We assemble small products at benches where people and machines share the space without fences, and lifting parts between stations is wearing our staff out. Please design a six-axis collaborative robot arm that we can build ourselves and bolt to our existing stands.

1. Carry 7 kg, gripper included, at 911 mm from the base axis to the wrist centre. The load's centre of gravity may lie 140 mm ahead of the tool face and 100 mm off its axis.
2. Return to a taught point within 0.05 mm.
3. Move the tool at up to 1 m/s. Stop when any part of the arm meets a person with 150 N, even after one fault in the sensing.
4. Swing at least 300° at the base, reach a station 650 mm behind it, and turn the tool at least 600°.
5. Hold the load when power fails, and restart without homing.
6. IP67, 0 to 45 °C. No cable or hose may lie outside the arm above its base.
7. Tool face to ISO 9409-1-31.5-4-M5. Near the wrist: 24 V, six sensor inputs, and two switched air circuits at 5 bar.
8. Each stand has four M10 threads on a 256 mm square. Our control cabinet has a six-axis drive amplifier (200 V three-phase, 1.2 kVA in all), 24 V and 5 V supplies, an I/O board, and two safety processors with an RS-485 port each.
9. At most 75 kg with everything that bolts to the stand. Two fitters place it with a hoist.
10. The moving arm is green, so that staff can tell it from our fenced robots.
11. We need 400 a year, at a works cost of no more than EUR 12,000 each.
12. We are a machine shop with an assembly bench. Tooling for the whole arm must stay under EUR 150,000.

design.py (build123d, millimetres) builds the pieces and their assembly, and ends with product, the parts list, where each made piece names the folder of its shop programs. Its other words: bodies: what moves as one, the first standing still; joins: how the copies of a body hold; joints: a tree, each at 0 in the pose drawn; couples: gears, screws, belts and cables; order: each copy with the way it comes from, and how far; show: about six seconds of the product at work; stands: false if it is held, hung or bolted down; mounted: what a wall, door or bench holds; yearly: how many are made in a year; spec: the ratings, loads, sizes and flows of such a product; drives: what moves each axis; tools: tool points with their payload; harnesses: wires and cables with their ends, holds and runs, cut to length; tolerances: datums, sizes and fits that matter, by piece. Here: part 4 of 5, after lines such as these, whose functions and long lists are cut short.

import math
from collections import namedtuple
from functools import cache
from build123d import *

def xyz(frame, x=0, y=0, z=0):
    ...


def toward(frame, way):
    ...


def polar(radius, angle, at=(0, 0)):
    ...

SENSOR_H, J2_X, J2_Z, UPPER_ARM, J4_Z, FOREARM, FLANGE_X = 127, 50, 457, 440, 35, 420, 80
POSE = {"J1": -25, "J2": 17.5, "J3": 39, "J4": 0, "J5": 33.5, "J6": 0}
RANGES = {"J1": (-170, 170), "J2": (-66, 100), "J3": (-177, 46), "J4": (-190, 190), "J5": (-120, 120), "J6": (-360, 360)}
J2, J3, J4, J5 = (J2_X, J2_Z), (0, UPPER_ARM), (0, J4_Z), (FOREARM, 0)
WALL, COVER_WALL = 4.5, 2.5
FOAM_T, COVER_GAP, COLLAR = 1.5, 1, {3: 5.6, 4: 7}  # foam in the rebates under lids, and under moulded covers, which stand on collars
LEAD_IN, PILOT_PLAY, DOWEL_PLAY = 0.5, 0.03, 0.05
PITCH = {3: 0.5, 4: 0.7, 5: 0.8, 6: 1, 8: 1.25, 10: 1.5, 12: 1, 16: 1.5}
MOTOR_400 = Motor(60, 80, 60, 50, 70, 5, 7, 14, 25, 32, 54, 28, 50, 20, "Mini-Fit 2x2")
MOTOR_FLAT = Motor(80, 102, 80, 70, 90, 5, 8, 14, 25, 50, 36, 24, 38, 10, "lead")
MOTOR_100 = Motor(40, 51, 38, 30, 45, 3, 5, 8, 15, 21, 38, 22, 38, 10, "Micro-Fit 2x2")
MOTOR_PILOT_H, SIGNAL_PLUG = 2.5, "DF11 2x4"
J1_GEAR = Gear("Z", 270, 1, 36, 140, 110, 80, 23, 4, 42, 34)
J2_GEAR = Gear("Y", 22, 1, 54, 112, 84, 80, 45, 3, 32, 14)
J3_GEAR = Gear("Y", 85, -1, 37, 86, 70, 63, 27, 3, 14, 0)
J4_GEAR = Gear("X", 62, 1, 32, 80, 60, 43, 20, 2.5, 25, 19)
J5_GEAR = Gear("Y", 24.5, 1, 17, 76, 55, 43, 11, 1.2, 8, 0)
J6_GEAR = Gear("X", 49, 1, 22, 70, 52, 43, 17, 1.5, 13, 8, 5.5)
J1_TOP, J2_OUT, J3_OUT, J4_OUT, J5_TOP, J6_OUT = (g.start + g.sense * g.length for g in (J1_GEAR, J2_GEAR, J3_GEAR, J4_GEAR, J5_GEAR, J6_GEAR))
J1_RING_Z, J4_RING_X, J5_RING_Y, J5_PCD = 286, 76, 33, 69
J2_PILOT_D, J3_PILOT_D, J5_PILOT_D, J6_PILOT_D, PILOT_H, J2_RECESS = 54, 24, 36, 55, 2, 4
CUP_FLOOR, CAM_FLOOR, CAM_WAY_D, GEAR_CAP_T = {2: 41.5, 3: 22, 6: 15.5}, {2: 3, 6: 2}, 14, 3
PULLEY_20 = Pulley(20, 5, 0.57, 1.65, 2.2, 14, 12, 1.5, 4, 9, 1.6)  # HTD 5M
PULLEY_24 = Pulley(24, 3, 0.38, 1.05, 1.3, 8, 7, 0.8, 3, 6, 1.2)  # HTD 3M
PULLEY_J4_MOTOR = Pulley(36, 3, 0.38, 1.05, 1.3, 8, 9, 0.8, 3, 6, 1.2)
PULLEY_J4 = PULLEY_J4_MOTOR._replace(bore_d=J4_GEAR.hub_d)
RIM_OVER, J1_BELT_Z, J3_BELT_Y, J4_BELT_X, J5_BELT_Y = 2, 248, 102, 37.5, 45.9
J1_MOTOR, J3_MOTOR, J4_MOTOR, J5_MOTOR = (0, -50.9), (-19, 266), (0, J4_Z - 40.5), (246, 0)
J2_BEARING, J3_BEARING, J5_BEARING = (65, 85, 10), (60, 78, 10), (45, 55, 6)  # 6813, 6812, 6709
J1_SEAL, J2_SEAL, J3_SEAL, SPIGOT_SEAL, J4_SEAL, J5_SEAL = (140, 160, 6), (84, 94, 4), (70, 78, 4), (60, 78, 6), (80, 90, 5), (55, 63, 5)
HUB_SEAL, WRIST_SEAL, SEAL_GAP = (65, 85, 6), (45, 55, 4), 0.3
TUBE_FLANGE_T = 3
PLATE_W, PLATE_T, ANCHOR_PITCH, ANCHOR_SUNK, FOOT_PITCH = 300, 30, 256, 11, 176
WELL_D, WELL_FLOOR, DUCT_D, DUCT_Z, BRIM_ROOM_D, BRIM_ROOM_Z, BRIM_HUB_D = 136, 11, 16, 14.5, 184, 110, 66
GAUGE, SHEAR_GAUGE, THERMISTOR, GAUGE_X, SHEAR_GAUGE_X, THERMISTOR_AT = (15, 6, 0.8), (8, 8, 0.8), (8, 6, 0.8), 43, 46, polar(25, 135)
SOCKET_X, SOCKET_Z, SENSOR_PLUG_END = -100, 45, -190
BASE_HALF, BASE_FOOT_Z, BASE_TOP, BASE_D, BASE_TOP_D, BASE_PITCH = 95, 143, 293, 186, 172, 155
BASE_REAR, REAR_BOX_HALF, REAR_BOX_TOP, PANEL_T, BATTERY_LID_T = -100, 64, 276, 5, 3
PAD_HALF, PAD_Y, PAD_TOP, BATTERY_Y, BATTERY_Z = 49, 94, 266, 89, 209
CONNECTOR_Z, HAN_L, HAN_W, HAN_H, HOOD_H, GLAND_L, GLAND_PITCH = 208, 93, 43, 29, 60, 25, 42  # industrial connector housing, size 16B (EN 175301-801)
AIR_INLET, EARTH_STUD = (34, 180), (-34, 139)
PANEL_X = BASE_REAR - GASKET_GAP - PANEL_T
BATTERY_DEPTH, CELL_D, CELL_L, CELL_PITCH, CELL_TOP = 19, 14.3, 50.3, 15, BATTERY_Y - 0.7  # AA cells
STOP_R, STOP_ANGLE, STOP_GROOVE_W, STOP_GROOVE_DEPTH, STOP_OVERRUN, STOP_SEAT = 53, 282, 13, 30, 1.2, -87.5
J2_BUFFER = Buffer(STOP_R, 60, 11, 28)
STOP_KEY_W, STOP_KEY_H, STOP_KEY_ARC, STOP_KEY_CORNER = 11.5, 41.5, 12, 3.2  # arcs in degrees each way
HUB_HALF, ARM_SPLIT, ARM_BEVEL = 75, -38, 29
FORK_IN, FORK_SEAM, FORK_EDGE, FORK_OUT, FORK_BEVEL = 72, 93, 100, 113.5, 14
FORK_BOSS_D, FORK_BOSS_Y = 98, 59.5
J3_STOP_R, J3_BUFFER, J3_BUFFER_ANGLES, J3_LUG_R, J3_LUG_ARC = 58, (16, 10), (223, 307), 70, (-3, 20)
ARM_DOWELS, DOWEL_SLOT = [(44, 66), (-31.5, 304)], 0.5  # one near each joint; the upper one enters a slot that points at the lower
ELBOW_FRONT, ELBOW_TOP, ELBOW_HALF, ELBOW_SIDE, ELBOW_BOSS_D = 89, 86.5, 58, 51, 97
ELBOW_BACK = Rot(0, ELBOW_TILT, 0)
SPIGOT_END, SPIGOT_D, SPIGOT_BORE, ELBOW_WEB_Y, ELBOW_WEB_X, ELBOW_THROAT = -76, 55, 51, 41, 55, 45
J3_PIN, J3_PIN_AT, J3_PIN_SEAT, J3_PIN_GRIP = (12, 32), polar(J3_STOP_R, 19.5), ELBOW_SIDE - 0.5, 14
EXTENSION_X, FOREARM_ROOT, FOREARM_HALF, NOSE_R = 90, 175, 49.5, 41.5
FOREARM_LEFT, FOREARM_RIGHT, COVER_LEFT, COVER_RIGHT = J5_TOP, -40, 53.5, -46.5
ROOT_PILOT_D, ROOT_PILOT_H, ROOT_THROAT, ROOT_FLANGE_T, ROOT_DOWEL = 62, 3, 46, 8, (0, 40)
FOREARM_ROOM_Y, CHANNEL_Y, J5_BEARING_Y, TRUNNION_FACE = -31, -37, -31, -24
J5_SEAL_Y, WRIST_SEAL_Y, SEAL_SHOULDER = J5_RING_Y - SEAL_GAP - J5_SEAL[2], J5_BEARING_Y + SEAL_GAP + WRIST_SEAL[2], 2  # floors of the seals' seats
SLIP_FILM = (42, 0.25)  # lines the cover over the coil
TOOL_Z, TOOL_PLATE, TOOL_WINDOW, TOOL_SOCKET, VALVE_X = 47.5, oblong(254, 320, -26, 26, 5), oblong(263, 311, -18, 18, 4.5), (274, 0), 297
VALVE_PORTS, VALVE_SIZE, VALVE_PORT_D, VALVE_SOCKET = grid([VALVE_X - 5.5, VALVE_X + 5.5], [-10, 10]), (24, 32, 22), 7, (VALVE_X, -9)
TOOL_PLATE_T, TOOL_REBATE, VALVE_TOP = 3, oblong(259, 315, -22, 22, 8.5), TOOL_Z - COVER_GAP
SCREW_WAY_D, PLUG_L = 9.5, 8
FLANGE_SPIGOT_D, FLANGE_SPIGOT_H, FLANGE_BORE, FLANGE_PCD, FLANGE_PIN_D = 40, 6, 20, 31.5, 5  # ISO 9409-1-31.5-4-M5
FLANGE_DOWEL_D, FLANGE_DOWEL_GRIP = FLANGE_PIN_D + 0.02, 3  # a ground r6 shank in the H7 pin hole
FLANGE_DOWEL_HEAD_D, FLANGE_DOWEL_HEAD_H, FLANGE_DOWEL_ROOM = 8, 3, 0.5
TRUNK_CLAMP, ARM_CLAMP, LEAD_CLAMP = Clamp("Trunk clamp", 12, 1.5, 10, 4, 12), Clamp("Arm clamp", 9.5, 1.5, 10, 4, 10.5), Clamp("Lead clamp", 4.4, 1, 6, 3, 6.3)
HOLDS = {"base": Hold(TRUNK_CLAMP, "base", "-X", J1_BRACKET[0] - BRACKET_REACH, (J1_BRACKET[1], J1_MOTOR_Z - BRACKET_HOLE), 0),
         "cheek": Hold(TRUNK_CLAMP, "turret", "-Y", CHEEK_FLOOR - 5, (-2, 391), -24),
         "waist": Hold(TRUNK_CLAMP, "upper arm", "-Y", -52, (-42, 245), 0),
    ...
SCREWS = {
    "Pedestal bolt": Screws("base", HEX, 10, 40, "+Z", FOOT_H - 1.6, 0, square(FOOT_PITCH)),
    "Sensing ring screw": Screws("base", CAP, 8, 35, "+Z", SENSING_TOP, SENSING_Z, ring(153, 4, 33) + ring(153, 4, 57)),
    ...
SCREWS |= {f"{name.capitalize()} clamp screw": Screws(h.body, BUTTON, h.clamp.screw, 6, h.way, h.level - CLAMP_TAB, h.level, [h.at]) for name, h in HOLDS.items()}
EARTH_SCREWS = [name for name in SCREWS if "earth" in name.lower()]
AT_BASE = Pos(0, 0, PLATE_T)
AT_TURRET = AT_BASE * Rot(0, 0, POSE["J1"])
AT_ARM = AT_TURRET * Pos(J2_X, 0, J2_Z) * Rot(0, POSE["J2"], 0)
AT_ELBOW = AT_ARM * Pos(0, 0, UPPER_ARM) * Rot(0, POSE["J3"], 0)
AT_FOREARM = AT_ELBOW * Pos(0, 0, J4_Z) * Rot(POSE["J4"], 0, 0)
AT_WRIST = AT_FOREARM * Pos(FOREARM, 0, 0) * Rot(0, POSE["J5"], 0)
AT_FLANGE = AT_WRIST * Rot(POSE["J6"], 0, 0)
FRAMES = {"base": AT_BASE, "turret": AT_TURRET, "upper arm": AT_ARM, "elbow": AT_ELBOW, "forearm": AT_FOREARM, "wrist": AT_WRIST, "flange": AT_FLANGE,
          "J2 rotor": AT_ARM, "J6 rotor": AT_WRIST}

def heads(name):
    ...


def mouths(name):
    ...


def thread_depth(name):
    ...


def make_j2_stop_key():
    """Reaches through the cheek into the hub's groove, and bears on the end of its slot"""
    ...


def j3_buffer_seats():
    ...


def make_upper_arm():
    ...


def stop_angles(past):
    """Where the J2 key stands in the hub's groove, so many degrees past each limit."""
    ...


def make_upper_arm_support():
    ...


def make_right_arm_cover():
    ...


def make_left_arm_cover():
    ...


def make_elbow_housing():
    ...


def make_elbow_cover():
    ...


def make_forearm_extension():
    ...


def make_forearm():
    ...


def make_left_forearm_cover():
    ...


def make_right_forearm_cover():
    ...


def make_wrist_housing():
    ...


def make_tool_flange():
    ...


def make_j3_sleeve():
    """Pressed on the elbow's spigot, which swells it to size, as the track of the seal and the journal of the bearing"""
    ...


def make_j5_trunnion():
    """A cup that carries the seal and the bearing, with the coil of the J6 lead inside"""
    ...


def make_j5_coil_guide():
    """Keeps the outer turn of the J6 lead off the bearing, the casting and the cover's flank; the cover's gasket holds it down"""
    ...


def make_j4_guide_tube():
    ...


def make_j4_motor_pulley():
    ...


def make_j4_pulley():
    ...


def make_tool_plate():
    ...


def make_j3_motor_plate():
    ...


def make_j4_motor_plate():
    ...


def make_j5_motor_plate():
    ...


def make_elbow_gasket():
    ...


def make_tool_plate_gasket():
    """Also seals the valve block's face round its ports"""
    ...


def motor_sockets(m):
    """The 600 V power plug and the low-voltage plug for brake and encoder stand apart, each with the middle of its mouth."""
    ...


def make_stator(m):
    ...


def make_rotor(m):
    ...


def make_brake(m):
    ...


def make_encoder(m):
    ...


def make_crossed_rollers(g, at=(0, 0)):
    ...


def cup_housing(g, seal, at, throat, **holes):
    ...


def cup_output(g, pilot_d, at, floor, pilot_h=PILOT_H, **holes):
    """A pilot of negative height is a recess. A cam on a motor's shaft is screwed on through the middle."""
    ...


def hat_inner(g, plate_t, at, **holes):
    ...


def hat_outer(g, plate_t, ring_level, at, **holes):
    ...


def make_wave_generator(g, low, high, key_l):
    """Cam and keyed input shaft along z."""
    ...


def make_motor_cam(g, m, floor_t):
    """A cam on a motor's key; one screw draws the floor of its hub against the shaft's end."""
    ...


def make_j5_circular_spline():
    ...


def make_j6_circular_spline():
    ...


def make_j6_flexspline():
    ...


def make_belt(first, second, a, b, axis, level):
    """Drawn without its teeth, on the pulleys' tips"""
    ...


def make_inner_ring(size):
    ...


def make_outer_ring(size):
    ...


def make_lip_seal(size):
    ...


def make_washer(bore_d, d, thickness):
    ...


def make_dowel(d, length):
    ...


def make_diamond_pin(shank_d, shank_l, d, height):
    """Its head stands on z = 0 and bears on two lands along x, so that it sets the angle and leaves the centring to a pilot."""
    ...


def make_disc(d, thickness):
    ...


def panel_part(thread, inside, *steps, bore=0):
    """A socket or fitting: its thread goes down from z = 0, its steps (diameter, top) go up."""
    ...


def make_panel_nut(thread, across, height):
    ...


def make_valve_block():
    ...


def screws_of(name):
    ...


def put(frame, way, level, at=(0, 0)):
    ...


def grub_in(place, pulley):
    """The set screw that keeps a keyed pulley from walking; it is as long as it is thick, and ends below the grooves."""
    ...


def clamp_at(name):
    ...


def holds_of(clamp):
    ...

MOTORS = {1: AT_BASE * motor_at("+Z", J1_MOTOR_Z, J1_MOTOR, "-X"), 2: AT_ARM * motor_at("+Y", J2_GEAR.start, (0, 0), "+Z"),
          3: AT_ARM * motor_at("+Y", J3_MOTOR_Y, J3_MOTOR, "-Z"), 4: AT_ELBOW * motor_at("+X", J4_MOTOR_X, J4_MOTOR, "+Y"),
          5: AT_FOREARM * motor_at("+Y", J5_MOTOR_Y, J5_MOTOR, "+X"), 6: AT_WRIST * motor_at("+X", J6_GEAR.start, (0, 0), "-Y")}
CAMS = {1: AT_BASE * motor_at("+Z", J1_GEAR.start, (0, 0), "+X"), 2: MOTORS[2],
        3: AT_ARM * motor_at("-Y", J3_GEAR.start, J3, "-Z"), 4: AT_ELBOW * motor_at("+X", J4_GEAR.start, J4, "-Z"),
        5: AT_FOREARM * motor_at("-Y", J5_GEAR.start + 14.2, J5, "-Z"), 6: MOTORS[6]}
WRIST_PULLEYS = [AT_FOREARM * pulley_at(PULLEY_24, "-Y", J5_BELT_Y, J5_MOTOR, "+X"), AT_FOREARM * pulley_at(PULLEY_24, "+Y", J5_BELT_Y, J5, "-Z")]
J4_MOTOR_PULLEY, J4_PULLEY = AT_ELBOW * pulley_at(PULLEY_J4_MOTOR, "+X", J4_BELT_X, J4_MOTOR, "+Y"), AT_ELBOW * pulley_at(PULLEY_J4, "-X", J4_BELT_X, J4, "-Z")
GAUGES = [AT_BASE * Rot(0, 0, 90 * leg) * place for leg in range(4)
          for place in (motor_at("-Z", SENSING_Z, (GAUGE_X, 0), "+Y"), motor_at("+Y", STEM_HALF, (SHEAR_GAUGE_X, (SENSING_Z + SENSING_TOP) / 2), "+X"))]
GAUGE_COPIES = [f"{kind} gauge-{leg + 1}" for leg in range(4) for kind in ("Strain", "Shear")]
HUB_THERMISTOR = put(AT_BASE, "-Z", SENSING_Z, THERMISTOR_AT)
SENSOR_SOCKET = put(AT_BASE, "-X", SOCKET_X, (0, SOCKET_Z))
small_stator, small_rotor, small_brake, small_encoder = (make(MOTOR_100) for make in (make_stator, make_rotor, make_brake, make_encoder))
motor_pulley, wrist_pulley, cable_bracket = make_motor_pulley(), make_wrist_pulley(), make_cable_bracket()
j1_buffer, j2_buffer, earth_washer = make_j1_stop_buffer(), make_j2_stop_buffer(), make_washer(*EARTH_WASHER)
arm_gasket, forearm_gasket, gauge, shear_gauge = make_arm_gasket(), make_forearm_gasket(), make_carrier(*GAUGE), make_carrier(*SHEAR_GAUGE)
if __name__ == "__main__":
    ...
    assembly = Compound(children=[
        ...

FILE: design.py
        put(AT_TURRET, "+Y", STOP_SEAT, J2) * Rot(0, 0, -STOP_ANGLE) * make_j2_stop_key(),  # J2 stop key-1
        *[put(AT_ARM, "-Y", STOP_GROOVE_DEPTH - HUB_HALF) * Rot(0, 0, a) * j2_buffer for a in stop_angles(STOP_KEY_ARC + STOP_OVERRUN + J2_BUFFER.arc / 2)],  # J2 stop buffer
        MOTORS[2] * make_stator(MOTOR_FLAT),  # J2 motor stator-1
        MOTORS[2] * make_rotor(MOTOR_FLAT),  # J2 motor rotor-1
        MOTORS[2] * make_brake(MOTOR_FLAT),  # J2 brake-1
        MOTORS[2] * make_encoder(MOTOR_FLAT),  # J2 encoder-1
        AT_ARM * cup_housing(J2_GEAR, J2_SEAL, (0, 0), MOTOR_FLAT.pilot_d, taps=["J2 gear screw", "J2 motor screw"]),  # J2 circular spline-1
        AT_ARM * make_crossed_rollers(J2_GEAR),  # J2 crossed roller bearing-1
        AT_TURRET * cup_output(J2_GEAR, J2_PILOT_D, J2, CUP_FLOOR[2], -J2_RECESS, taps=["J2 output screw"]),  # J2 flexspline-1
        CAMS[2] * make_motor_cam(J2_GEAR, MOTOR_FLAT, CAM_FLOOR[2]),  # J2 wave generator-1
        put(AT_TURRET, "-Y", J2_OUT - J2_RECESS, J2) * make_disc(CAM_WAY_D + 0.3, GEAR_CAP_T),  # Gear sealing cap-1
        put(AT_ARM, "+Y", J2_OUT - 1) * make_lip_seal(J2_SEAL),  # J2 lip seal-1
        AT_ARM * make_upper_arm(),  # Upper arm-1
        AT_ARM * make_upper_arm_support(),  # Upper arm support-1
        *[put(AT_ARM, "-Y", ARM_SPLIT + 8, at) * make_dowel(5, 14) for at in ARM_DOWELS],  # Arm dowel
        *[AT_ARM * Pos(0, y, 0) * arm_gasket for y in (0, 2 * FORK_SEAM + FOAM_T)],  # Arm gasket
        AT_ARM * make_left_arm_cover(),  # Left arm cover-1
        AT_ARM * make_right_arm_cover(),  # Right arm cover-1
        MOTORS[3] * make_stator(MOTOR_400),  # J3 motor stator-1
        MOTORS[3] * make_rotor(MOTOR_400),  # J3 motor rotor-1
        MOTORS[3] * make_brake(MOTOR_400),  # J3 brake-1
        MOTORS[3] * make_encoder(MOTOR_400),  # J3 encoder-1
        AT_ARM * make_j3_motor_plate(),  # J3 motor plate-1
        AT_ARM * make_belt(PULLEY_20, PULLEY_20, J3_MOTOR, J3, "Y", J3_BELT_Y),  # J3 belt-1
        AT_ARM * cup_housing(J3_GEAR, J3_SEAL, J3, J3_GEAR.hub_d + 0.06, taps=["J3 gear screw"]),  # J3 circular spline-1
        AT_ARM * make_crossed_rollers(J3_GEAR, J3),  # J3 crossed roller bearing-1
        AT_ELBOW * cup_output(J3_GEAR, J3_PILOT_D, (0, 0), CUP_FLOOR[3], taps=["J3 output screw"]),  # J3 flexspline-1
        CAMS[3] * make_wave_generator(J3_GEAR, -22, 12, 14),  # J3 wave generator-1
        put(AT_ARM, "-Y", J3_OUT + 1, J3) * make_lip_seal(J3_SEAL),  # J3 lip seal-1
        put(AT_ARM, "+Y", SPIGOT_END, J3) * make_outer_ring(J3_BEARING),  # J3 bearing outer ring-1
        put(AT_ELBOW, "+Y", SPIGOT_END) * make_inner_ring(J3_BEARING),  # J3 bearing inner ring-1
        put(AT_ELBOW, "-Y", -ELBOW_HALF) * make_j3_sleeve(),  # J3 sleeve-1
        put(AT_ARM, "+Y", -FORK_BOSS_Y, J3) * make_lip_seal(SPIGOT_SEAL),  # Spigot lip seal-1
        *[AT_ARM * seat * make_disc(*J3_BUFFER) for seat in j3_buffer_seats()],  # J3 stop buffer
        put(AT_ELBOW, "+Y", J3_PIN_SEAT - J3_PIN_GRIP, J3_PIN_AT) * make_dowel(*J3_PIN),  # J3 stop pin-1
        AT_ELBOW * make_elbow_housing(),  # Elbow housing-1
        AT_ELBOW * ELBOW_BACK * make_elbow_gasket(),  # Elbow gasket-1
        AT_ELBOW * ELBOW_BACK * make_elbow_cover(),  # Elbow cover-1
        *[MOTORS[k] * small_stator for k in (4, 5, 6)],  # Wrist motor stator
        *[MOTORS[k] * small_rotor for k in (4, 5, 6)],  # Wrist motor rotor
        *[MOTORS[k] * small_brake for k in (4, 5, 6)],  # Wrist brake
        *[MOTORS[k] * small_encoder for k in (4, 5, 6)],  # Wrist encoder
        AT_ELBOW * make_j4_motor_plate(),  # J4 motor plate-1
        put(AT_FOREARM, "+X", FOREARM_ROOT - 5, ROOT_DOWEL) * make_dowel(4, 10),  # Small dowel-3
        J4_MOTOR_PULLEY * make_j4_motor_pulley(),  # J4 motor pulley-1
        J4_PULLEY * make_j4_pulley(),  # J4 pulley-1
        AT_ELBOW * make_belt(PULLEY_J4_MOTOR, PULLEY_J4, J4_MOTOR, J4, "X", J4_BELT_X),  # J4 belt-1
        *[grub_in(J4_MOTOR_PULLEY, PULLEY_J4_MOTOR), grub_in(J4_PULLEY, PULLEY_J4)],  # Wrist set screw
        *[grub_in(place, PULLEY_24) for place in WRIST_PULLEYS],  # Wrist set screw
        AT_ELBOW * hat_inner(J4_GEAR, 8, J4, taps=["J4 gear screw"]),  # J4 circular spline-1
        AT_ELBOW * make_crossed_rollers(J4_GEAR, J4),  # J4 crossed roller bearing-1
        AT_FOREARM * hat_outer(J4_GEAR, 8, J4_RING_X, (0, 0), taps=["J4 tube screw"], clears=["J4 output screw"]),  # J4 flexspline-1
        CAMS[4] * make_wave_generator(J4_GEAR, -29, 31, 11),  # J4 wave generator-1
        put(AT_ELBOW, "+X", ELBOW_FRONT, J4) * make_lip_seal(J4_SEAL),  # J4 lip seal-1
        put(AT_FOREARM, "-X", J4_OUT + TUBE_FLANGE_T) * make_j4_guide_tube(),  # J4 guide tube-1
        AT_FOREARM * make_forearm_extension(),  # Forearm extension-1
        *[put(AT_FOREARM, "+X", EXTENSION_X, at) * make_dowel(SCREW_WAY_D + 0.5, PLUG_L) for at in SCREWS["Extension screw"].points],  # Blanking plug
        AT_FOREARM * make_forearm(),  # Forearm-1
        *[AT_FOREARM * Pos(0, y, 0) * forearm_gasket for y in (FOREARM_RIGHT - FOREARM_LEFT - FOAM_T, 0)],  # Forearm gasket
        AT_FOREARM * make_left_forearm_cover(),  # Left forearm cover-1
        AT_FOREARM * make_right_forearm_cover(),  # Right forearm cover-1
        put(AT_FOREARM, "+Y", COVER_RIGHT + COVER_WALL, J5) * make_washer(0, *SLIP_FILM),  # Slip film-1
        AT_FOREARM * make_tool_plate_gasket(),  # Tool plate gasket-1
        AT_FOREARM * make_tool_plate(),  # Tool plate-1
        AT_FOREARM * make_valve_block(),  # Valve block-1
        put(AT_FOREARM, "+Z", TOOL_Z + TOOL_PLATE_T, TOOL_SOCKET) * panel_part(12, 9, (17, 4), (13, 9)),  # Tool socket-1
        put(AT_FOREARM, "+Z", TOOL_Z, TOOL_SOCKET) * make_panel_nut(12, 15, 3),  # Tool socket nut-1
        AT_FOREARM * make_j5_motor_plate(),  # J5 motor plate-1
        *[place * wrist_pulley for place in WRIST_PULLEYS],  # Wrist pulley
        AT_FOREARM * make_belt(PULLEY_24, PULLEY_24, J5_MOTOR, J5, "Y", J5_BELT_Y),  # J5 belt-1
        AT_WRIST * make_j5_circular_spline(),  # J5 circular spline-1
        AT_FOREARM * make_crossed_rollers(J5_GEAR, J5),  # J5 crossed roller bearing-1
        AT_FOREARM * hat_outer(J5_GEAR, 2, J5_RING_Y, J5, taps=["Nose screw"], clears=["J5 gear screw"], sunk=5),  # J5 flexspline-1
        CAMS[5] * make_wave_generator(J5_GEAR, -11, 13, 8),  # J5 wave generator-1
        put(AT_FOREARM, "-Y", J5_SEAL_Y, J5) * make_lip_seal(J5_SEAL),  # J5 lip seal-1
        put(AT_FOREARM, "-Y", J5_BEARING_Y, J5) * make_outer_ring(J5_BEARING),  # J5 bearing outer ring-1
        put(AT_WRIST, "-Y", J5_BEARING_Y) * make_inner_ring(J5_BEARING),  # J5 bearing inner ring-1
        put(AT_FOREARM, "+Y", WRIST_SEAL_Y, J5) * make_lip_seal(WRIST_SEAL),  # Wrist lip seal-1
        put(AT_WRIST, "+Y", CHANNEL_Y) * make_j5_trunnion(),  # J5 trunnion-1
        AT_FOREARM * make_j5_coil_guide(),  # J5 coil guide-1
        AT_WRIST * make_wrist_housing(),  # Wrist housing-1
        AT_WRIST * make_j6_circular_spline(),  # J6 circular spline-1
        AT_WRIST * make_crossed_rollers(J6_GEAR),  # J6 crossed roller bearing-1
        AT_FLANGE * make_j6_flexspline(),  # J6 flexspline-1
        CAMS[6] * make_motor_cam(J6_GEAR, MOTOR_100, CAM_FLOOR[6]),  # J6 wave generator-1
        put(AT_FLANGE, "-X", J6_OUT + PILOT_H) * make_disc(CAM_WAY_D + 0.3, GEAR_CAP_T),  # Gear sealing cap-2
        put(AT_FLANGE, "-X", J6_OUT, (0, FLANGE_PCD / 2)) * make_diamond_pin(FLANGE_DOWEL_D, FLANGE_DOWEL_GRIP, FLANGE_DOWEL_HEAD_D - DOWEL_PLAY, FLANGE_DOWEL_HEAD_H),  # Flange dowel-1
        AT_FLANGE * make_tool_flange(),  # Tool flange-1
        *screws_of("Pedestal bolt"),  # Pedestal bolt
        *screws_of("Sensing ring screw"),  # Sensing ring screw
        *screws_of("Sensing hub screw"),  # Sensing hub screw
        *screws_of("Sensor box screw"),  # Sensor box screw
        *screws_of("Board screw"),  # Board screw
        *screws_of("Sensor lid screw"),  # Sensor lid screw
        *screws_of("Base bolt"),  # Base bolt
        *screws_of("Connector plate screw"),  # Connector plate screw
        *screws_of("Connector screw"),  # Connector screw
        *screws_of("Earth screw"),  # Earth screw
        *screws_of("Battery lid screw"),  # Battery lid screw
        *screws_of("J1 deck screw"),  # J1 deck screw
        *screws_of("J1 keeper screw"),  # J1 keeper screw
        *screws_of("J1 motor screw"),  # J1 motor screw
        *screws_of("J1 plate screw"),  # J1 plate screw
        *screws_of("Base bracket screw"),  # Base bracket screw
        *screws_of("Base earth screw"),  # Base earth screw
        *screws_of("J1 output screw"),  # J1 output screw
        *screws_of("J1 dog screw"),  # J1 dog screw
        *screws_of("J1 tube screw"),  # J1 tube screw
        *screws_of("J2 output screw"),  # J2 output screw
        *screws_of("J2 cap screw"),  # J2 cap screw
        *screws_of("J2 trunnion screw"),  # J2 trunnion screw
        *screws_of("J2 stop screw"),  # J2 stop screw
        *screws_of("Turret earth screw"),  # Turret earth screw
        *screws_of("Plate earth screw"),  # Plate earth screw
        *screws_of("Elbow earth screw"),  # Elbow earth screw
        *screws_of("Forearm earth screw"),  # Forearm earth screw
        *[FRAMES[SCREWS[name].body] * mouths(name)[0] * earth_washer for name in EARTH_SCREWS],  # Earth washer
        *screws_of("Turret cover screw"),  # Turret cover screw
        *screws_of("J2 gear screw"),  # J2 gear screw
        *screws_of("J2 motor screw"),  # J2 motor screw
        *screws_of("J3 gear screw"),  # J3 gear screw
        *screws_of("J3 motor screw"),  # J3 motor screw
        *screws_of("J3 plate screw"),  # J3 plate screw
        *screws_of("Support screw"),  # Support screw
        *screws_of("Fork screw"),  # Fork screw
        *screws_of("Left arm cover screw"),  # Left arm cover screw
        *screws_of("Right arm cover screw"),  # Right arm cover screw
        *screws_of("J3 output screw"),  # J3 output screw
        *screws_of("J4 gear screw"),  # J4 gear screw
        *screws_of("J4 motor screw"),  # J4 motor screw
        *screws_of("J4 plate screw"),  # J4 plate screw
        *screws_of("Elbow bracket screw"),  # Elbow bracket screw
        *screws_of("Elbow cover screw"),  # Elbow cover screw
        *screws_of("J4 output screw"),  # J4 output screw
        *screws_of("J4 tube screw"),  # J4 tube screw
        *screws_of("Extension screw"),  # Extension screw
        *screws_of("J5 gear screw"),  # J5 gear screw
        *screws_of("J5 motor screw"),  # J5 motor screw
        *screws_of("J5 plate screw"),  # J5 plate screw
        *screws_of("Tool plate screw"),  # Tool plate screw
        *screws_of("Valve screw"),  # Valve screw
        *screws_of("Left forearm cover screw"),  # Left forearm cover screw
        *screws_of("Nose screw"),  # Nose screw
        *screws_of("Right forearm cover screw"),  # Right forearm cover screw
        *screws_of("J5 output screw"),  # J5 output screw
        *screws_of("J6 motor screw"),  # J6 motor screw
        *screws_of("J6 gear screw"),  # J6 gear screw
        *screws_of("Flange screw"),  # Flange screw
        *screws_of("Battery box screw"),  # Battery box screw
        *screws_of("J2 cam screw"),  # J2 cam screw
        *screws_of("J6 cam screw"),  # J6 cam screw
        *screws_of("J5 trunnion screw"),  # J5 trunnion screw
        *screws_of("Base clamp screw"),  # Base clamp screw
        *screws_of("Cheek clamp screw"),  # Cheek clamp screw
        *screws_of("Waist clamp screw"),  # Waist clamp screw
        *screws_of("Fork clamp screw"),  # Fork clamp screw
        *screws_of("Elbow clamp screw"),  # Elbow clamp screw
        *screws_of("Belly clamp screw"),  # Belly clamp screw
        *screws_of("Shank clamp screw"),  # Shank clamp screw
        *screws_of("Nose clamp screw"),  # Nose clamp screw
        *screws_of("Wrist clamp screw"),  # Wrist clamp screw
    ])


# ---------------------------------------------------------------- Wiring
# The controller stands in a cabinet of its own; all its lines end at the main socket or the sensor socket.
#   200 V three-phase from its six-axis servo amplifier: J1 and J3 2.6 A (8 A peak), J2 3.2 A (9.6 A), J4 to J6 1 A (3 A); power cable
#   24 V, 0.3 A for each spring brake, on a pair of its own, so that the pendant or a release unit on the main socket frees one axis at a time; power cable
#   5 V, 0.1 A for each encoder, and its RS-485 pair; signal cable. Three 0.5 mm2 cores each way lose 0.11 V in 7 m, and the pair to J6 0.07 V
#   6 V from the four cells in the base, through the box's 0.5 A resettable fuse: keeps the encoders' count while the power is off
#   24 V, 0.7 A from its I/O board: the tool socket (six inputs) and the two valves; signal cable
#   5 V, 0.15 A and an RS-485 pair from each of its two safety processors: one channel of the sensor board with its gauges; sensor cable
#   Earth: a 4 mm2 lead to a screw in the base casting, and a 2.5 mm2 core to the main socket's own earth contact, which makes first and breaks last.
#   From there wires go to every motor, and to screws in base, connector plate, turret, elbow and forearm: 0.03 ohm to the forearm, 0.07 to the wrist
#   Every wire in the arm is insulated for 600 V. The phases have plugs of their own, and a row of empty cavities parts them from the rest in the main socket.
#   The screens of the cabinet cables end in their glands.
#   The cabinet holds the mains breaker and a fuse for each rail.
#   The stop buttons on pendant and cabinet, and a contact seen by either sensor channel, open the amplifier's contactors and the brake relay.
def end(copy, by, frame, at, out, row=None, **more):
    return {"on": copy, "by": by, "at": xyz(frame, *at), "out": toward(frame, out), **({"row": toward(frame, row)} if row else {}), **more}


def hold(frame, at, along, **more):
    return {"at": xyz(frame, *at), "along": toward(frame, along), **more}


def via(frame, *points):
    return [xyz(frame, *p) for p in points]


def clamped(name):
    c = HOLDS[name].clamp
    return hold(clamp_at(name), (c.reach, 0, c.bore / 2 + c.wall), "+Y", by=clamp_copy(name))


def clamp_copy(name):
    clamp = HOLDS[name].clamp
    return f"{clamp.name}-{holds_of(clamp).index(name) + 1}"


def motor(k):
    """Stator, brake, encoder and rotor of an axis."""
    return [f"J{k} {part}-1" if k < 4 else f"Wrist {part}-{k - 3}" for part in ("motor stator", "brake", "encoder", "motor rotor")]


AXES = {1: (MOTOR_400, 20, 2.6), 2: (MOTOR_FLAT, 20, 3.2), 3: (MOTOR_400, 20, 2.6), 4: (MOTOR_100, 24, 1), 5: (MOTOR_100, 24, 1), 6: (MOTOR_100, 24, 1)}  # AWG, amps
MAIN_PINS = {"phases": 1, "brakes": 27, "data": 39, "+5V": 51, "0V": 54, "screen": 57, "tool": 58, "valves": 66}  # the first pin of each group
SPLICES = {"+5V": "star.1", "0V": "star.2", "+6V": "star.3", "SCREEN": "star.4", "PE": "star.5"}  # in the base; each encoder has wires of its own from there
TOOL_LINES = ["+24V", "GND", *[f"RI{k}" for k in range(1, 7)]]
INLINE_PLUGS = {2: ("upper arm", (4, -36, 240), (4, -52, 240)), 6: ("forearm", (320, -13, -4), (320, -15, -16))}  # under the right covers
MOTOR_EARTHS = {4: "elbow splice.1", 5: "forearm splice.1", 6: "forearm splice.1"}


def main_pin(group, k=0):
    return f"main.{MAIN_PINS[group] + k}"


def flex(awg, colour):
    return f"AWG{awg} PTFE flex 600 V {colour}"


def motor_wires(k, finer=0):
    """Net, source, pin at the motor, wire and amps; finer is in AWG steps."""
    _, awg, amps = AXES[k]
    return [*[[f"{phase}{k}", main_pin("phases", 3 * (k - 1) + n), f"p{k}.{n + 1}", flex(awg + finer, colour), amps] for n, (phase, colour) in enumerate(zip("UVW", ("red", "white", "black")))],
            ["PE", MOTOR_EARTHS.get(k, SPLICES["PE"]), f"p{k}.4", flex(awg - 2, "green-yellow"), 0],
            *[[f"BRAKE{k}{pole}", main_pin("brakes", 2 * (k - 1) + n), f"s{k}.{n + 1}", flex(26 + finer, colour), 0.3] for n, (pole, colour) in enumerate(zip("+-", ("yellow", "blue")))],
            *[[net, SPLICES[net], f"s{k}.{pin}", flex(26 + finer, colour), load]
              for pin, (net, colour, load) in enumerate((("+5V", "orange", 0.1), ("0V", "grey", 0.1), ("+6V", "violet", 0.001)), 3)],
            ["SCREEN", SPLICES["SCREEN"], f"s{k}.6", flex(30, "black"), 0]]  # the drain wire of the data pair


def data_pair(k, start, first_pin, finish, last_pin, mm2=0.14, d=2.2):
    return {"kind": f"2x{mm2} screened twisted pair robot cable", "d": d, "from": start, "to": finish,
            "cores": [[f"SD{k}{pole}", str(first_pin + n), str(last_pin + n), colour, 0.02] for n, (pole, colour) in enumerate(zip("+-", ("white", "green")))]}


def motor_plugs(k, *names):
    return {name: end(motor(k)[1], plug, MOTORS[k], mouth, "+X", "+Y", fitted_in_place=True, keyed="by the length of its branch")
            for name, (plug, mouth) in zip(names or (f"p{k}", f"s{k}"), motor_sockets(AXES[k][0]))}


def inline_plugs(k, out, mate):
    body, *places = INLINE_PLUGS[k]
    frame = FRAMES[body]
    return {name: {"by": plug, "at": xyz(frame, *at), "out": toward(frame, out), "row": toward(frame, "+X"), "body": body, "mates": f"{mate}.{name}",
                   "fitted_in_place": mate != "Arm", "keyed": "by the length of its branch"}
            for name, plug, at in zip((f"p{k}", f"s{k}"), ((MOTOR_400 if k < 4 else MOTOR_100).plug, SIGNAL_PLUG), places)}


def earth_lug(screw_name, out):
    s = SCREWS[screw_name]
    return end(f"{screw_name}-1", "ring M4", FRAMES[s.body], xyz(heads(screw_name)[0]), out, s.way)


def braided(*run):
    """A free length over a joint, in a slack polyester braid that both clamps hold."""
    return {"via": list(run), "cover": "braid"}

# The J2 motor lies in the closed hub, so it comes with a lead, which is clamped before the arm's halves are joined
J2_LEAD = {
    "name": "J2 lead", "after": "J2 motor stator-1",
    "ends": {"motor": end("J2 brake-1", "lead", MOTORS[2], (MOTOR_FLAT.body_d / 2, 0, -MOTOR_FLAT.stator_l - MOTOR_FLAT.brake_l / 2), "+X", "+Z", pitch=1.5), **inline_plugs(2, "-Z", "Arm")},
    "holds": {"shank": clamped("shank")},
    "runs": [["motor", 145, "shank"], ["shank", 135, *via(AT_ARM, (-4, 8, 188)), "p2"], ["shank", 145, *via(AT_ARM, (2, -4, 186)), "s2"]],
    "wires": [[net, pin, f"motor.{n}", wire, amps] for n, (net, _, pin, wire, amps) in enumerate(motor_wires(2), 1)],
    "cables": [data_pair(2, "s2", 7, "motor", 11)]}

# The J6 lead is a wearing part with plugs at both ends. It crosses J5 as a clock spring of 1.2 to 1.9 turns, which winds from the coil guide down into the trunnion's cup
COIL_R, COIL_START, COIL_END, COIL_STEPS = 17, 100, HOLDS["wrist"].turn - POSE["J5"] - 360, 12
COIL = [(x, -41 + 8.8 * t, z) for t in (k / COIL_STEPS for k in range(COIL_STEPS)) for x, z in [polar(COIL_R, COIL_START + (COIL_END - COIL_START) * t, J5)]]
J6_LEAD = {
    "name": "J6 lead", "after": "Battery box screw-1",
    "ends": {**inline_plugs(6, "-Y", "Arm"), **motor_plugs(6, "motor p6", "motor s6"),
             "strip": hold(AT_WRIST, (-6, -32.4, -15.2), (-0.98, 0, 0.2), by="strip", body="wrist")},  # the pair's jacket ends behind the last clamp
    "holds": {"split": hold(AT_FOREARM, (340, -40.2, -3), (0.96, 0, 0.28)), "nose": clamped("nose"), "wrist": clamped("wrist")},
    "runs": [["p6", 33, "split"], ["s6", 36, "split"], ["split", 19.2, "nose"], braided("nose", 224, *via(AT_FOREARM, *COIL), "wrist"),
             ["wrist", 6, "strip", 27, *via(AT_WRIST, (-12, -32, -8)), "motor s6"], ["strip", 33, *via(AT_WRIST, (-11, -32, -10), (-2, -33, -4)), "motor p6"]],
    "wires": [*[[net, pin, f"motor {pin}", wire, amps] for net, _, pin, wire, amps in motor_wires(6, 2)],
              ["SD6+", "strip.1", "motor s6.7", flex(28, "white"), 0.02], ["SD6-", "strip.2", "motor s6.8", flex(28, "green"), 0.02]],
    "cables": [data_pair(6, "s6", 7, "strip", 1, 0.05, 1.4)]}

ARM_HARNESS = {
    "name": "Arm", "after": "Battery box screw-1",
    "ends": {"main": end("Connector plate-1", "heavy-duty 72", AT_BASE, (BASE_REAR + 4, 0, CONNECTOR_Z), "+X", "+Z", drawn="Main socket-1", amps=10),
             "star": hold(AT_BASE, (-46, 34, 196), "+Z", by="splice", row=toward(AT_BASE, "+X"), pitch=3.5),
             "contact": end("Main socket-1", "ferrule", AT_BASE, (BASE_REAR + 4, 0, CONNECTOR_Z + 36), "+X"),
             "earth": earth_lug("Base earth screw", "+Z"), "plate": earth_lug("Plate earth screw", "-Z"), "bond": earth_lug("Turret earth screw", "-Z"),
             "elbow bond": earth_lug("Elbow earth screw", "-Y"), "elbow splice": hold(AT_ELBOW, (4, -5, 52), "+Z", by="splice", body="elbow"),
             "forearm bond": earth_lug("Forearm earth screw", "-X"), "forearm splice": hold(AT_FOREARM, (312, -14, -31), "-Y", by="splice", body="forearm"),
             "cells": end("Battery box-1", "lead", AT_BASE, (-20, BATTERY_Y - BATTERY_DEPTH, BATTERY_Z - 24), "-Y", "+X", pitch=3),
             "air": end("Air inlet-1", "fitting", AT_BASE, (PANEL_X + 14, *AIR_INLET), "+X"),
             **{name: plug for k in (1, 3, 4, 5) for name, plug in motor_plugs(k).items()}, **inline_plugs(2, "+Z", "J2 lead"), **inline_plugs(6, "+Y", "J6 lead"),
             "tool": end("Tool socket-1", "solder", AT_FOREARM, (*TOOL_SOCKET, TOOL_Z + TOOL_PLATE_T - 9), "-Z", "+Y", pitch=1.1, fitted_in_place=True),
             "coils": end("Valve block-1", "JST PH 3", AT_FOREARM, (*VALVE_SOCKET, TOOL_Z - VALVE_SIZE[2]), "-Z", "+X"),
             "valve": end("Valve block-1", "fitting", AT_FOREARM, (*VALVE_PORTS[-1], TOOL_Z - VALVE_SIZE[2]), "-Z")},
    "holds": {"breakout": hold(AT_BASE, (-63.5, -14, 206), "-Z"), **{name: clamped(name) for name in HOLDS if HOLDS[name].clamp != LEAD_CLAMP}},
    # Between the clamps the wires lie loose and greased in their braid, so that each joint's turn spreads over the whole free length
    "runs": [["main", 135, *via(AT_BASE, (-68, 12, 218), (-58, 2, 234)), "breakout"],
             ["earth", 70, *via(AT_BASE, (-84, -30, 212)), "breakout"],
             ["contact", 105, *via(AT_BASE, (-58, 18, 244), (-48, -4, 236)), "breakout"], ["plate", 110, *via(AT_BASE, (-86, -32, 210), (-72, -26, 238)), "breakout"],
             ["cells", 70, *via(AT_BASE, (-34, 46, 172)), "star"],
             ["star", 85, *via(AT_BASE, (-52, 12, 228)), "breakout"],
             ["air", 145, *via(AT_BASE, (-60, 38, 200), (-64, 16, 240)), "breakout"],
             ["breakout", 19, "base"],
             ["base", 65, *via(AT_BASE, (-62, -36, 164)), "p1"],
             ["base", 85, *via(AT_BASE, (-60, -34, 150)), "s1"],
             braided("base", 435, *via(AT_BASE, (-32, -4, 142), (0, 0, 190), (0, 0, 300)), *via(AT_TURRET, (0, -25, 345), (2, -66, 352)), "cheek"),
             ["cheek", 68, *via(AT_TURRET, (4, -108, 408)), "bond"],
             braided("cheek", 365, *via(AT_TURRET, (32, -100, 430), (J2_X - 4, -80, J2_Z)), *via(AT_ARM, (-11, -58, 20), (-26, -46, 46), (-28, -44, 140)), "waist"),
             ["waist", 90, *via(AT_ARM, (-13, -48, 280)), "p2"],
             ["waist", 75, *via(AT_ARM, (-13, -56, 270)), "s2"],
             ["waist", 148, *via(AT_ARM, (-36, -44, 264), (-34, -26, 225), (-24, 2, 205)), "p3"],
             ["waist", 135, *via(AT_ARM, (-30, -44, 266), (-26, -28, 230), (-21, -8, 212)), "s3"],
             ["waist", 105, *via(AT_ARM, (-22, -76, 292)), "fork"],
             braided("fork", 325, *via(AT_ARM, (-4, -99, 405), (0, -76, UPPER_ARM)), *via(AT_ELBOW, (-10, -42, 4), (-42, -26, 22), (-42, -4, J4_Z)), "elbow"),
             ["elbow", 34, "elbow splice", 68, *via(AT_ELBOW, (-10, -4, 70)), "elbow bond"],
             ["elbow", 85, *via(AT_ELBOW, (4, 14, 24), (-4, 33, 6)), "p4"],
             ["elbow", 105, *via(AT_ELBOW, (4, 16, 28), (-18, 32, 14)), "s4"],
             braided("elbow", 330, *via(AT_ELBOW, (60, 0, J4_Z)), *via(AT_FOREARM, (136, 0, 8), (178, 0, -8), (215, -6, -28), (250, 2, -34)), "belly"),
             ["belly", 44, "forearm splice", 88, *via(AT_FOREARM, (294, -30, -22), (306, -39, -16)), "forearm bond"],
             ["belly", 85, *via(AT_FOREARM, (300, -2, -16)), "p5"],
             ["belly", 100, *via(AT_FOREARM, (304, -10, -16)), "s5"],
             ["belly", 125, *via(AT_FOREARM, (310, 16, -14), (280, 10, 10)), "tool"],
             ["belly", 110, *via(AT_FOREARM, (308, 18, -20), (300, 10, 4)), "coils"],
             ["belly", 112, *via(AT_FOREARM, (322, 8, -22), (312, 9, 2)), "valve"],
             ["belly", 72, *via(AT_FOREARM, (314, 12, -16)), "p6"],
             ["belly", 66, *via(AT_FOREARM, (312, 8, -26)), "s6"]],
    "wires": [*[wire for k in AXES for wire in motor_wires(k)],
              *[["PE", start, SPLICES["PE"], "2.5 mm2 600 V green-yellow", 0] for start in ("contact.1", "earth.1")],
              *[["PE", start, f"{finish}.1", flex(16, "green-yellow"), 0] for start, finish in
                ((SPLICES["PE"], "plate"), (SPLICES["PE"], "bond"), (SPLICES["PE"], "elbow splice"), (MOTOR_EARTHS[4], "elbow bond"), (MOTOR_EARTHS[4], "forearm splice"), (MOTOR_EARTHS[5], "forearm bond"))],
              *[[net, main_pin(net, n), SPLICES[net], flex(24, colour), 0.2] for net, colour in (("+5V", "orange"), ("0V", "grey")) for n in range(3)],
              ["SCREEN", main_pin("screen"), SPLICES["SCREEN"], flex(24, "black"), 0],
              ["+6V", "cells.1", SPLICES["+6V"], flex(26, "violet"), 0.006], ["0V", "cells.2", SPLICES["0V"], flex(26, "grey"), 0.006],
              *[[net, main_pin("tool", n), f"tool.{n + 1}", flex(26, "brown"), 0.7 if n < 2 else 0.02] for n, net in enumerate(TOOL_LINES)],
              *[[net, main_pin("valves", n), f"coils.{n + 1}", flex(26, "pink"), 0.04] for n, net in enumerate(("RO1", "RO2", "GND"))]],
    "cables": [*[data_pair(k, "main", MAIN_PINS["data"] + 2 * (k - 1), f"s{k}", 7) for k in AXES], {"kind": "PU hose", "d": 4, "from": "air", "to": "valve"}]}

GAUGE_ENDS = [f"g{k + 1}" for k in range(len(GAUGES))]
GAUGE_LEADS = [72, 94, 65, 88, 53, 79, 65, 94]


def sensor_channel(n, tag):
    """A channel feeds its own half bridge on every carrier, from two splices in the well."""
    feeds = [(f"+3V3_{tag}", 1, 2 * n + 1, 3 * n + 1, "red"), ("GND", 11, 2 * n + 2, 3 * n + 3, "black")]
    lines = zip((f"VIN_{tag}", "GND", f"RS485_N_{tag}", f"RS485_P_{tag}"), ("red", "black", "blue", "yellow"))
    return [*[[f"BRIDGE{k}_{tag}", f"{name}.{3 * n + 2}", f"gauges{tag}.{k + 2}", f"AWG30 PTFE {('green', 'white')[n]}", 0.001] for k, name in enumerate(GAUGE_ENDS)],
            *[[net, f"gauges{tag}.{source}", f"star.{splice}", f"AWG30 PTFE {colour}", 0.014] for net, source, splice, _, colour in feeds],
            *[[net, f"star.{splice}", f"{name}.{pin}", f"AWG30 PTFE {colour}", 0.002] for net, _, splice, pin, colour in feeds for name in GAUGE_ENDS],
            [f"TEMP_{tag}", f"warmth.{2 * n + 1}", f"gauges{tag}.10", "AWG30 PTFE orange", 0.001], ["GND", f"star.{2 * n + 2}", f"warmth.{2 * n + 2}", "AWG30 PTFE black", 0.001],
            *[[net, f"bus{tag}.{pin}", f"socket.{4 * n + pin}", f"AWG28 PTFE {colour}", 0.15 if pin < 3 else 0.02] for pin, (net, colour) in enumerate(lines, 1)]]


SENSOR_HARNESS = {
    "name": "Sensor", "after": "@gauged body",
    "ends": {**{name: end(GAUGE_COPIES[k], "lead", GAUGES[k], (0, 0, GAUGE[2]), "+Z", "+X", pitch=1.2) for k, name in enumerate(GAUGE_ENDS)},
             **{name: {"board": "Sensor board-1", "ref": f"J{k + 1}", "keyed": "by the side on which it leaves the duct"} for k, name in enumerate(("gaugesA", "busA", "gaugesB", "busB"))},
             "warmth": end("Hub thermistor-1", "lead", HUB_THERMISTOR, (0, 0, THERMISTOR[2]), "+Z", "+X", pitch=1.2),
             "star": hold(AT_BASE, (4, 0, 48), (0.6, 0, 0.8), by="splice", row=toward(AT_BASE, "+Y"), pitch=3),
             "socket": end("Sensor socket-1", "lead", SENSOR_SOCKET, (0, 0, -9), "-Z", "+X", pitch=1.3)},
    "holds": {"well": hold(AT_BASE, (-12, 0, 28), (-0.6, 0, -0.8)),
              "floor": hold(AT_BASE, (-48, 0, WELL_FLOOR + 3.2), "-X", by="glue", on="Sensor pedestal-1"),
              "duct": hold(AT_BASE, (-108, 0, DUCT_Z), "-X")},
    "runs": [*[[name, GAUGE_LEADS[k], *via(AT_BASE * Rot(0, 0, 90 * (k // 2)), (42, 22, 64) if k % 2 else (32, 0, 52)), "well"] for k, name in enumerate(GAUGE_ENDS)],
             ["star", 28, "well"], ["warmth", 50, "well"],
             {"via": ["well", 45, "floor"], "cover": "twisted"}, {"via": ["socket", 100, *via(AT_BASE, (-50, 4, 44), (-30, 8, 26)), "floor"], "cover": "twisted"},
             ["floor", 65, "duct"], *[["duct", 30, f"gauges{tag}"] for tag in "AB"], *[["duct", 37, *via(AT_BASE, (-126, y, DUCT_Z + 3)), f"bus{tag}"] for tag, y in zip("AB", (4, -4))]],
    "wires": [wire for n, tag in enumerate("AB") for wire in sensor_channel(n, tag)]}


def to_cabinet(name, start, kind, d, amps, length, *points):
    """A cable that droops to the stand and runs on to the controller."""
    far = {"by": "open", "at": xyz(AT_BASE, *points[-1], d / 2 + 0.2 - PLATE_T), "out": [1, 0, 0]}
    return {"name": name, "ends": {"robot": start, "cabinet": far}, "runs": [["robot", length, *via(AT_BASE, *points[:-1]), "cabinet"]],
            "cables": [{"kind": kind, "d": d, "from": "robot", "to": "cabinet", "amps": amps}]}


GLANDS = [end("Main plug-1", "lead", AT_BASE, (PANEL_X - HAN_H - HOOD_H - GLAND_L, 0, CONNECTOR_Z + s * GLAND_PITCH / 2), "-X") for s in (1, -1)]
HARNESSES = [
    ARM_HARNESS, J2_LEAD, J6_LEAD, SENSOR_HARNESS,
    to_cabinet("Power cable", GLANDS[0], "black screened robot cable 18x0.5 + 12x0.2 + 1x2.5", 14, 3.2, 395, (-275, 0, 190), (-305, 4, 70), (-350, 10, -5), (-440, 20)),
    to_cabinet("Signal cable", GLANDS[1], "grey screened twisted pair robot cable 24x0.2 + 6x0.5", 12, 0.7, 365, (-262, -6, 150), (-282, -18, 60), (-330, -28, -8), (-440, -36)),
    to_cabinet("Sensor cable", end("Sensor socket-1", "M17 8", AT_BASE, (SENSOR_PLUG_END, 0, SOCKET_Z), "-X", drawn="Sensor plug-1"),
               "black screened twisted pair cable 8x0.25", 7, 0.15, 273, (-250, -14, 26), (-330, -46, -18), (-440, -60)),
    to_cabinet("Earth lead", earth_lug("Earth screw", "-Y"),
               "green-yellow earth lead 1x4", 4.5, 0, 425, (-130, -72, 132), (-200, -80, 45), (-300, -80, -20), (-440, -76)) | {"after": "Sensor plug-1"}]

# ---------------------------------------------------------------- Parts list
GREEN, GREY = "#86b82e paint", "#55534f paint"
LOCK = " with nylon thread lock patch"  # DIN 267-28; a liquid lock would crack the covers


def made(material, finish, *names):
    return {name: {"folder": name.lower().replace(" ", "_"), "material": material, "finish": finish} for name in names}


def bought(name, finish, grams, material="steel", **more):
    return {"bought": name, "finish": finish, "grams": grams, "material": material, **more}


def threads(*names):
    return [{"male": False, "d": SCREWS[n].d, "pitch": PITCH[SCREWS[n].d], "from": xyz(m), "to": xyz(m, 0, 0, -thread_depth(n))} for n in names for m in mouths(n)]


def stem(d, length, start=0, male=True):
    return [{"male": male, "d": d, "pitch": PITCH.get(d, 1), "from": [0, 0, start], "to": [0, 0, start - length]}]


def motor_pieces(axis, m, rating, grams):
    name = f"AC servo motor 200 V {rating} 24 V and 20-bit absolute encoder"
    looks = {"motor stator": "blackened steel", "motor rotor": "steel", "brake": "dark grey paint", "encoder": "#c0281e plastic"}
    pieces = {f"{axis} {part}": bought(name, finish, round(grams * share)) for (part, finish), share in zip(looks.items(), (0.53, 0.2, 0.25, 0.02))}
    pieces[f"{axis} motor rotor"]["threads"] = stem(m.screw, 2.5 * m.screw, m.shaft_l, male=False)
    return pieces


def gear_pieces(axis, g, kind, grams, spline=(), output=(), finish="steel", housing=0.47):
    name = f"strain wave reducer {kind}, with crossed roller output bearing"
    parts = {"circular spline": (housing * grams, spline), "flexspline": ((0.84 - housing) * grams, output), "wave generator": (0.14 * grams, ()),
             "crossed roller bearing": (0.045 * g.roller ** 2 * g.race_d, ())}
    return {f"{axis} {part}": bought(name, finish, round(share), threads=threads(*taps)) for part, (share, taps) in parts.items()}


def bearing_pieces(axis, number, size, grams):
    name = f"ball bearing {number}-2RS C3 {size[0]}x{size[1]}x{size[2]}"
    return {f"{axis} bearing inner ring": bought(name, "steel", round(0.35 * grams)), f"{axis} bearing outer ring": bought(name, "steel", round(0.65 * grams))}


SEALS = {"J1": J1_SEAL, "J2": J2_SEAL, "J3": J3_SEAL, "Spigot": SPIGOT_SEAL, "J4": J4_SEAL, "J5": J5_SEAL, "Hub": HUB_SEAL, "Wrist": WRIST_SEAL}
PIECES = {
    **made("aluminium 6061-T6", "aluminium", "Mounting plate", "J2 trunnion", "J2 centring bush", "J3 sleeve", "J5 trunnion", "Motor pulley", "J1 pulley", "J4 motor pulley", "J4 pulley", "Wrist pulley"),
    **made("ductile iron", GREY, "Sensor pedestal", "Sensor top plate"),
    **made("alloy steel 42CrMo4", "nickel", "Sensing body"),
    **made("alloy steel 42CrMo4", "blackened steel", "J1 stop dog", "J1 stop slider", "J2 stop key"),
    **made("aluminium 6061-T6", "black anodised", "Sensor box"),
    **made("aluminium 5052-H32", "black anodised", "Sensor box lid"),
    **made("FR4", "green", "Sensor board"),
    **made("aluminium A356", GREY, "Base"),
    **made("aluminium 5052-H32", GREY, "Connector plate", "Battery lid"),
    **made("aluminium A356", GREEN, "Turret", "Upper arm", "Upper arm support", "Elbow housing", "Forearm extension", "Forearm", "Wrist housing"),
    **made("PC-ABS", GREEN, "Turret cover", "Left arm cover", "Right arm cover", "Elbow cover"),
    **made("PBT-GF30", GREEN, "Left forearm cover", "Right forearm cover"),  # too flat to hold their gaskets down without glass fibre
    **made("aluminium 5052-H32", GREEN, "J2 cap", "Tool plate"),
    **made("mild steel S235", "zinc steel", "J1 motor plate", "J3 motor plate", "J4 motor plate", "J5 motor plate", "J1 stop keeper"),
    **made("steel DC01", "zinc steel", "Cable bracket"),
    **made("TPU", "black rubber", "J1 stop buffer", "J2 stop buffer"),  # urethane plate, 60 Shore D
    **made("steel C45", "blackened steel", "Tool flange"),
    **made("acetal (POM)", "white plastic", "J1 guide tube", "J4 guide tube", "J5 coil guide"),
    **made("rubber NBR", "black rubber", "Sensor box gasket", "Connector gasket"),
    **made("foam", "black rubber", "Sensor seal", "Sensor lid gasket", "Battery gasket", "Turret gasket", "Arm gasket", "Elbow gasket", "Forearm gasket",
           "J2 cap gasket", "Tool plate gasket"),  # closed-cell sponge rubber
    **motor_pieces("J1", MOTOR_400, "400 W 1.27 N m, 60 frame, with brake 1.3 N m", 1500),
    **motor_pieces("J2", MOTOR_FLAT, "500 W 1.6 N m, flat 80 frame, with brake 2.5 N m", 1800),
    **motor_pieces("J3", MOTOR_400, "400 W 1.27 N m, 60 frame, with brake 1.3 N m", 1500),
    **motor_pieces("Wrist", MOTOR_100, "100 W 0.32 N m, 40 frame, with brake 0.32 N m", 480),
    **gear_pieces("J1", J1_GEAR, "size 32, 50:1, hollow shaft", 2450, ["J1 deck screw"], ["J1 tube screw"]),
    **gear_pieces("J2", J2_GEAR, "size 32, 120:1, high torque", 2600, ["J2 gear screw", "J2 motor screw"], ["J2 output screw"], housing=0.67),
    **gear_pieces("J3", J3_GEAR, "size 25, 120:1, short cup, input shaft", 1200, ["J3 gear screw"], ["J3 output screw"]),
    **gear_pieces("J4", J4_GEAR, "size 17, 80:1, hollow shaft", 720, ["J4 gear screw"], ["J4 tube screw"]),
    **gear_pieces("J5", J5_GEAR, "size 17, 80:1, flat", 400, ["J5 output screw"], ["Nose screw"]),
    **gear_pieces("J6", J6_GEAR, "size 17, 80:1, short cup", 480, ["J6 motor screw"], ["Flange screw"], "blackened steel", 0.64),
    **bearing_pieces("J2", 6813, J2_BEARING, 125), **bearing_pieces("J3", 6812, J3_BEARING, 105), **bearing_pieces("J5", 6709, J5_BEARING, 25),
    **{f"{name} lip seal": bought(f"rotary shaft lip seal {s[0]}x{s[1]}x{s[2]} NBR", "black rubber", round(s[1] * s[2] / 30), "rubber NBR") for name, s in SEALS.items()},
    "J1 belt": bought("toothed belt HTD 245-5M-9", "black rubber", 9, "rubber CR"),
    "J3 belt": bought("toothed belt HTD 450-5M-9", "black rubber", 16, "rubber CR"),
    "J4 belt": bought("toothed belt HTD 189-3M-6", "black rubber", 3, "rubber CR"),
    "J5 belt": bought("toothed belt HTD 420-3M-6", "black rubber", 6, "rubber CR"),
    "Blanking plug": bought("rubber blanking plug 10 x 8, for a 9.5 hole", "black rubber", 1, "rubber NBR"),
    "Slip film": bought("self-adhesive polyester film disc 42 x 0.25", "white plastic", 0.5, "PET"),
    "Gear sealing cap": bought("rubber-covered sealing cap 14 x 3", "black rubber", 1, "rubber NBR"),
    "J3 stop buffer": bought("urethane buffer 16 x 10, 95 Shore A", "black rubber", 2, "TPU"),
    **{c.name: bought(f"cushioned P-clamp for {c.bore:g} mm, {c.width} wide, M{c.screw}", "black rubber", round(c.bore * c.width / 25), "steel") for c in (TRUNK_CLAMP, ARM_CLAMP, LEAD_CLAMP)},
    "Strain gauge": bought("semiconductor strain gauges, two separate half bridges of 1 kohm on one carrier, parallel grids 12 apart, with six leads", "#c88a2a plastic", 0.1, "polyimide"),
    "Shear gauge": bought("semiconductor strain gauges, two separate half bridges of 1 kohm on one carrier, grids at 45 degrees, with six leads", "#c88a2a plastic", 0.1, "polyimide"),
    "Hub thermistor": bought("two film NTC thermistors 10 kohm 1 % on one carrier, with four leads", "#c88a2a plastic", 0.1, "polyimide"),
    "Sensor socket": bought("M17 panel socket, 8 pins, M16x1.5", "nickel", 25, "brass", threads=stem(16, 9) + stem(17, 12, 20)),
    "Sensor plug": bought("M17 cable plug, 8 pins", "nickel", 70, "brass", threads=stem(17, 12, 20, male=False)),
    "Main socket": bought("heavy-duty connector 16B, bulkhead housing with two levers, crimp insert 72 pins 250 V 10 A", "grey paint", 260, "aluminium"),
    "Main plug": bought("heavy-duty connector 16B, hood with insert and two M25 cable glands", "#b4b0ae paint", 340, "aluminium"),
    "Air inlet": bought("bulkhead push-in fitting for 4 mm hose, M12x1", "black plastic", 14, "brass", threads=stem(12, 14)),
    "Battery box": bought("panel battery box for 4 AA cells, 6 V, with spring contacts, resettable fuse 0.5 A and leads", "black plastic", 30, "ABS"),
    "Cell": {"bought": "CELL AA"},
    "Valve block": bought("solenoid valve block, two 5/2 valves 24 V 0.4 W, push-in ports, exhaust silencer with check valve", "light grey plastic", 55, "aluminium", threads=threads("Valve screw")),
    "Tool socket": bought("M12 panel socket, 8 pins, M12x1", "nickel", 15, "brass", threads=stem(12, 9)),
    "Tool socket nut": bought("panel nut M12x1, 15 across flats", "nickel", 2, "brass", threads=stem(12, 3, male=False)),
    "Foot dowel": {"bought": "ISO2338 8x20"}, "Arm dowel": {"bought": "ISO2338 5x14"}, "Small dowel": {"bought": "ISO2338 4x10"},
    "Sensor dowel": {"bought": "ISO2338 5x14"}, "Flange dowel": bought("diamond locating pin, shank 5 r6 x 3, head 7.95 x 3, hardened", "steel", 1), "J3 stop pin": {"bought": "ISO2338 12x32"},
    "Earth washer": bought("serrated lock washer DIN 6798 A 4.3", "zinc steel", 0.2),
    "Pulley set screw": {"bought": "ISO4026 M4x4" + LOCK}, "Wrist set screw": {"bought": "ISO4026 M3x3" + LOCK},
    **{name: {"bought": f"{s.standard} M{s.d}x{s.length}{LOCK}"} for name, s in SCREWS.items()},
}


# ---------------------------------------------------------------- Bodies, joints and drives
def one(*names):
    return [name if name[-1].isdigit() or name[0] == "@" else f"{name}-1" for name in names]


def every(name, count=0):
    return [f"{name}-{k + 1}" for k in range(count or len(SCREWS[name].points))]


def gear(k):
    return one(*[f"J{k} {part}" for part in ("circular spline", "crossed roller bearing", "flexspline", "wave generator")])


def bearing(k):
    return one(f"J{k} bearing outer ring", f"J{k} bearing inner ring")


EARTH_WASHERS = dict(zip(EARTH_SCREWS, every("Earth washer", len(EARTH_SCREWS))))
BODIES = {
    "base": one("Mounting plate"),
    "turret": one("Turret", "Turret gasket", "Turret cover", "J2 cap gasket", "J2 cap", "J1 flexspline", "J1 stop dog", *every("Small dowel", 2), "J1 guide tube",
                  "J2 trunnion", "J2 bearing inner ring", "J2 stop key", "J2 flexspline", "Gear sealing cap-1", "J2 centring bush"),
    "upper arm": one("Upper arm", "Upper arm support", *every("Arm dowel", 2), *every("Arm gasket", 2), "Left arm cover", "Right arm cover",
                     *motor(2)[:3], *gear(2)[:2], "J2 lip seal", "J2 bearing outer ring", "Hub lip seal", *every("J2 stop buffer", 2),
                     *motor(3)[:3], *gear(3)[:2], "J3 lip seal", "J3 bearing outer ring", "Spigot lip seal", *every("J3 stop buffer", 2), "J3 motor plate", "J3 belt"),
    "elbow": one("Elbow housing", "Elbow gasket", "Elbow cover", "J3 flexspline", "J3 sleeve", "J3 bearing inner ring", "J3 stop pin", *motor(4)[:3], *gear(4)[:2], "J4 lip seal",
                 "J4 motor plate", "J4 belt", "Cable bracket-2"),
    "forearm": one("Forearm", "Forearm extension", *every("Blanking plug", 4), "Small dowel-3", "J4 flexspline", "J4 guide tube", *every("Forearm gasket", 2),
                   "Left forearm cover", "Right forearm cover", "Tool plate", "Tool plate gasket", "Valve block", "Tool socket", "Tool socket nut", *motor(5)[:3], *gear(5)[1:3],
                   "J5 motor plate", "J5 belt", "J5 lip seal", "J5 bearing outer ring", "Wrist lip seal", "J5 coil guide", "Slip film"),
    "wrist": one("Wrist housing", "J5 circular spline", "J5 trunnion", "J5 bearing inner ring", *motor(6)[:3], *gear(6)[:2]),
    "flange": one("Tool flange", "Flange dowel", "J6 flexspline", "Gear sealing cap-2"),
    "J1 input": one("J1 wave generator", "J1 pulley", "Pulley set screw-4"), "J1 rotor": one(motor(1)[3], "Motor pulley-1", "Pulley set screw-1"),
    "J2 rotor": one(motor(2)[3], "J2 wave generator"),
    "J3 input": one("J3 wave generator", "Motor pulley-3", "Pulley set screw-3"), "J3 rotor": one(motor(3)[3], "Motor pulley-2", "Pulley set screw-2"),
    "J4 input": one("J4 wave generator", "J4 pulley", "Wrist set screw-2"), "J4 rotor": one(motor(4)[3], "J4 motor pulley", "Wrist set screw-1"),
    "J5 input": one("J5 wave generator", "Wrist pulley-2", "Wrist set screw-4"), "J5 rotor": one(motor(5)[3], "Wrist pulley-1", "Wrist set screw-3"),
    "J6 rotor": one(motor(6)[3], "J6 wave generator"),
}
for screw_name, screw_set in SCREWS.items():
    BODIES[screw_set.body] += every(screw_name)
for screw_name, washer in EARTH_WASHERS.items():
    BODIES[SCREWS[screw_name].body].append(washer)
for hold_name, held in HOLDS.items():
    BODIES[held.body].append(clamp_copy(hold_name))


def hinge(name, carrier, moves, frame, way):
    travel = {"range": [end - POSE[name] for end in RANGES[name]]} if name in RANGES else {}
    return {"name": name, "type": "hinge", "on": carrier, "moves": moves, "at": xyz(frame), "axis": toward(frame, way), **travel}


CARRIERS = {1: "base", 2: "upper arm", 3: "upper arm", 4: "elbow", 5: "forearm", 6: "wrist"}
JOINTS = [hinge("J1", "base", "turret", AT_TURRET * Pos(0, 0, BASE_TOP), "+Z"), hinge("J2", "turret", "upper arm", AT_ARM, "+Y"), hinge("J3", "upper arm", "elbow", AT_ELBOW, "+Y"),
          hinge("J4", "elbow", "forearm", AT_FOREARM * Pos(ELBOW_FRONT, 0, 0), "+X"), hinge("J5", "forearm", "wrist", AT_WRIST, "+Y"),
          hinge("J6", "wrist", "flange", AT_FLANGE * Pos(J6_OUT, 0, 0), "+X"),
          *[hinge(f"J{k} input", CARRIERS[k], f"J{k} input", CAMS[k], "-Z" if k in (3, 5) else "+Z") for k in (1, 3, 4, 5)],
          *[hinge(f"J{k} rotor", CARRIERS[k], f"J{k} rotor", MOTORS[k], "+Z") for k in MOTORS]]
RATIOS = {1: -50, 2: 120, 3: -120, 4: -80, 5: 81, 6: -80}
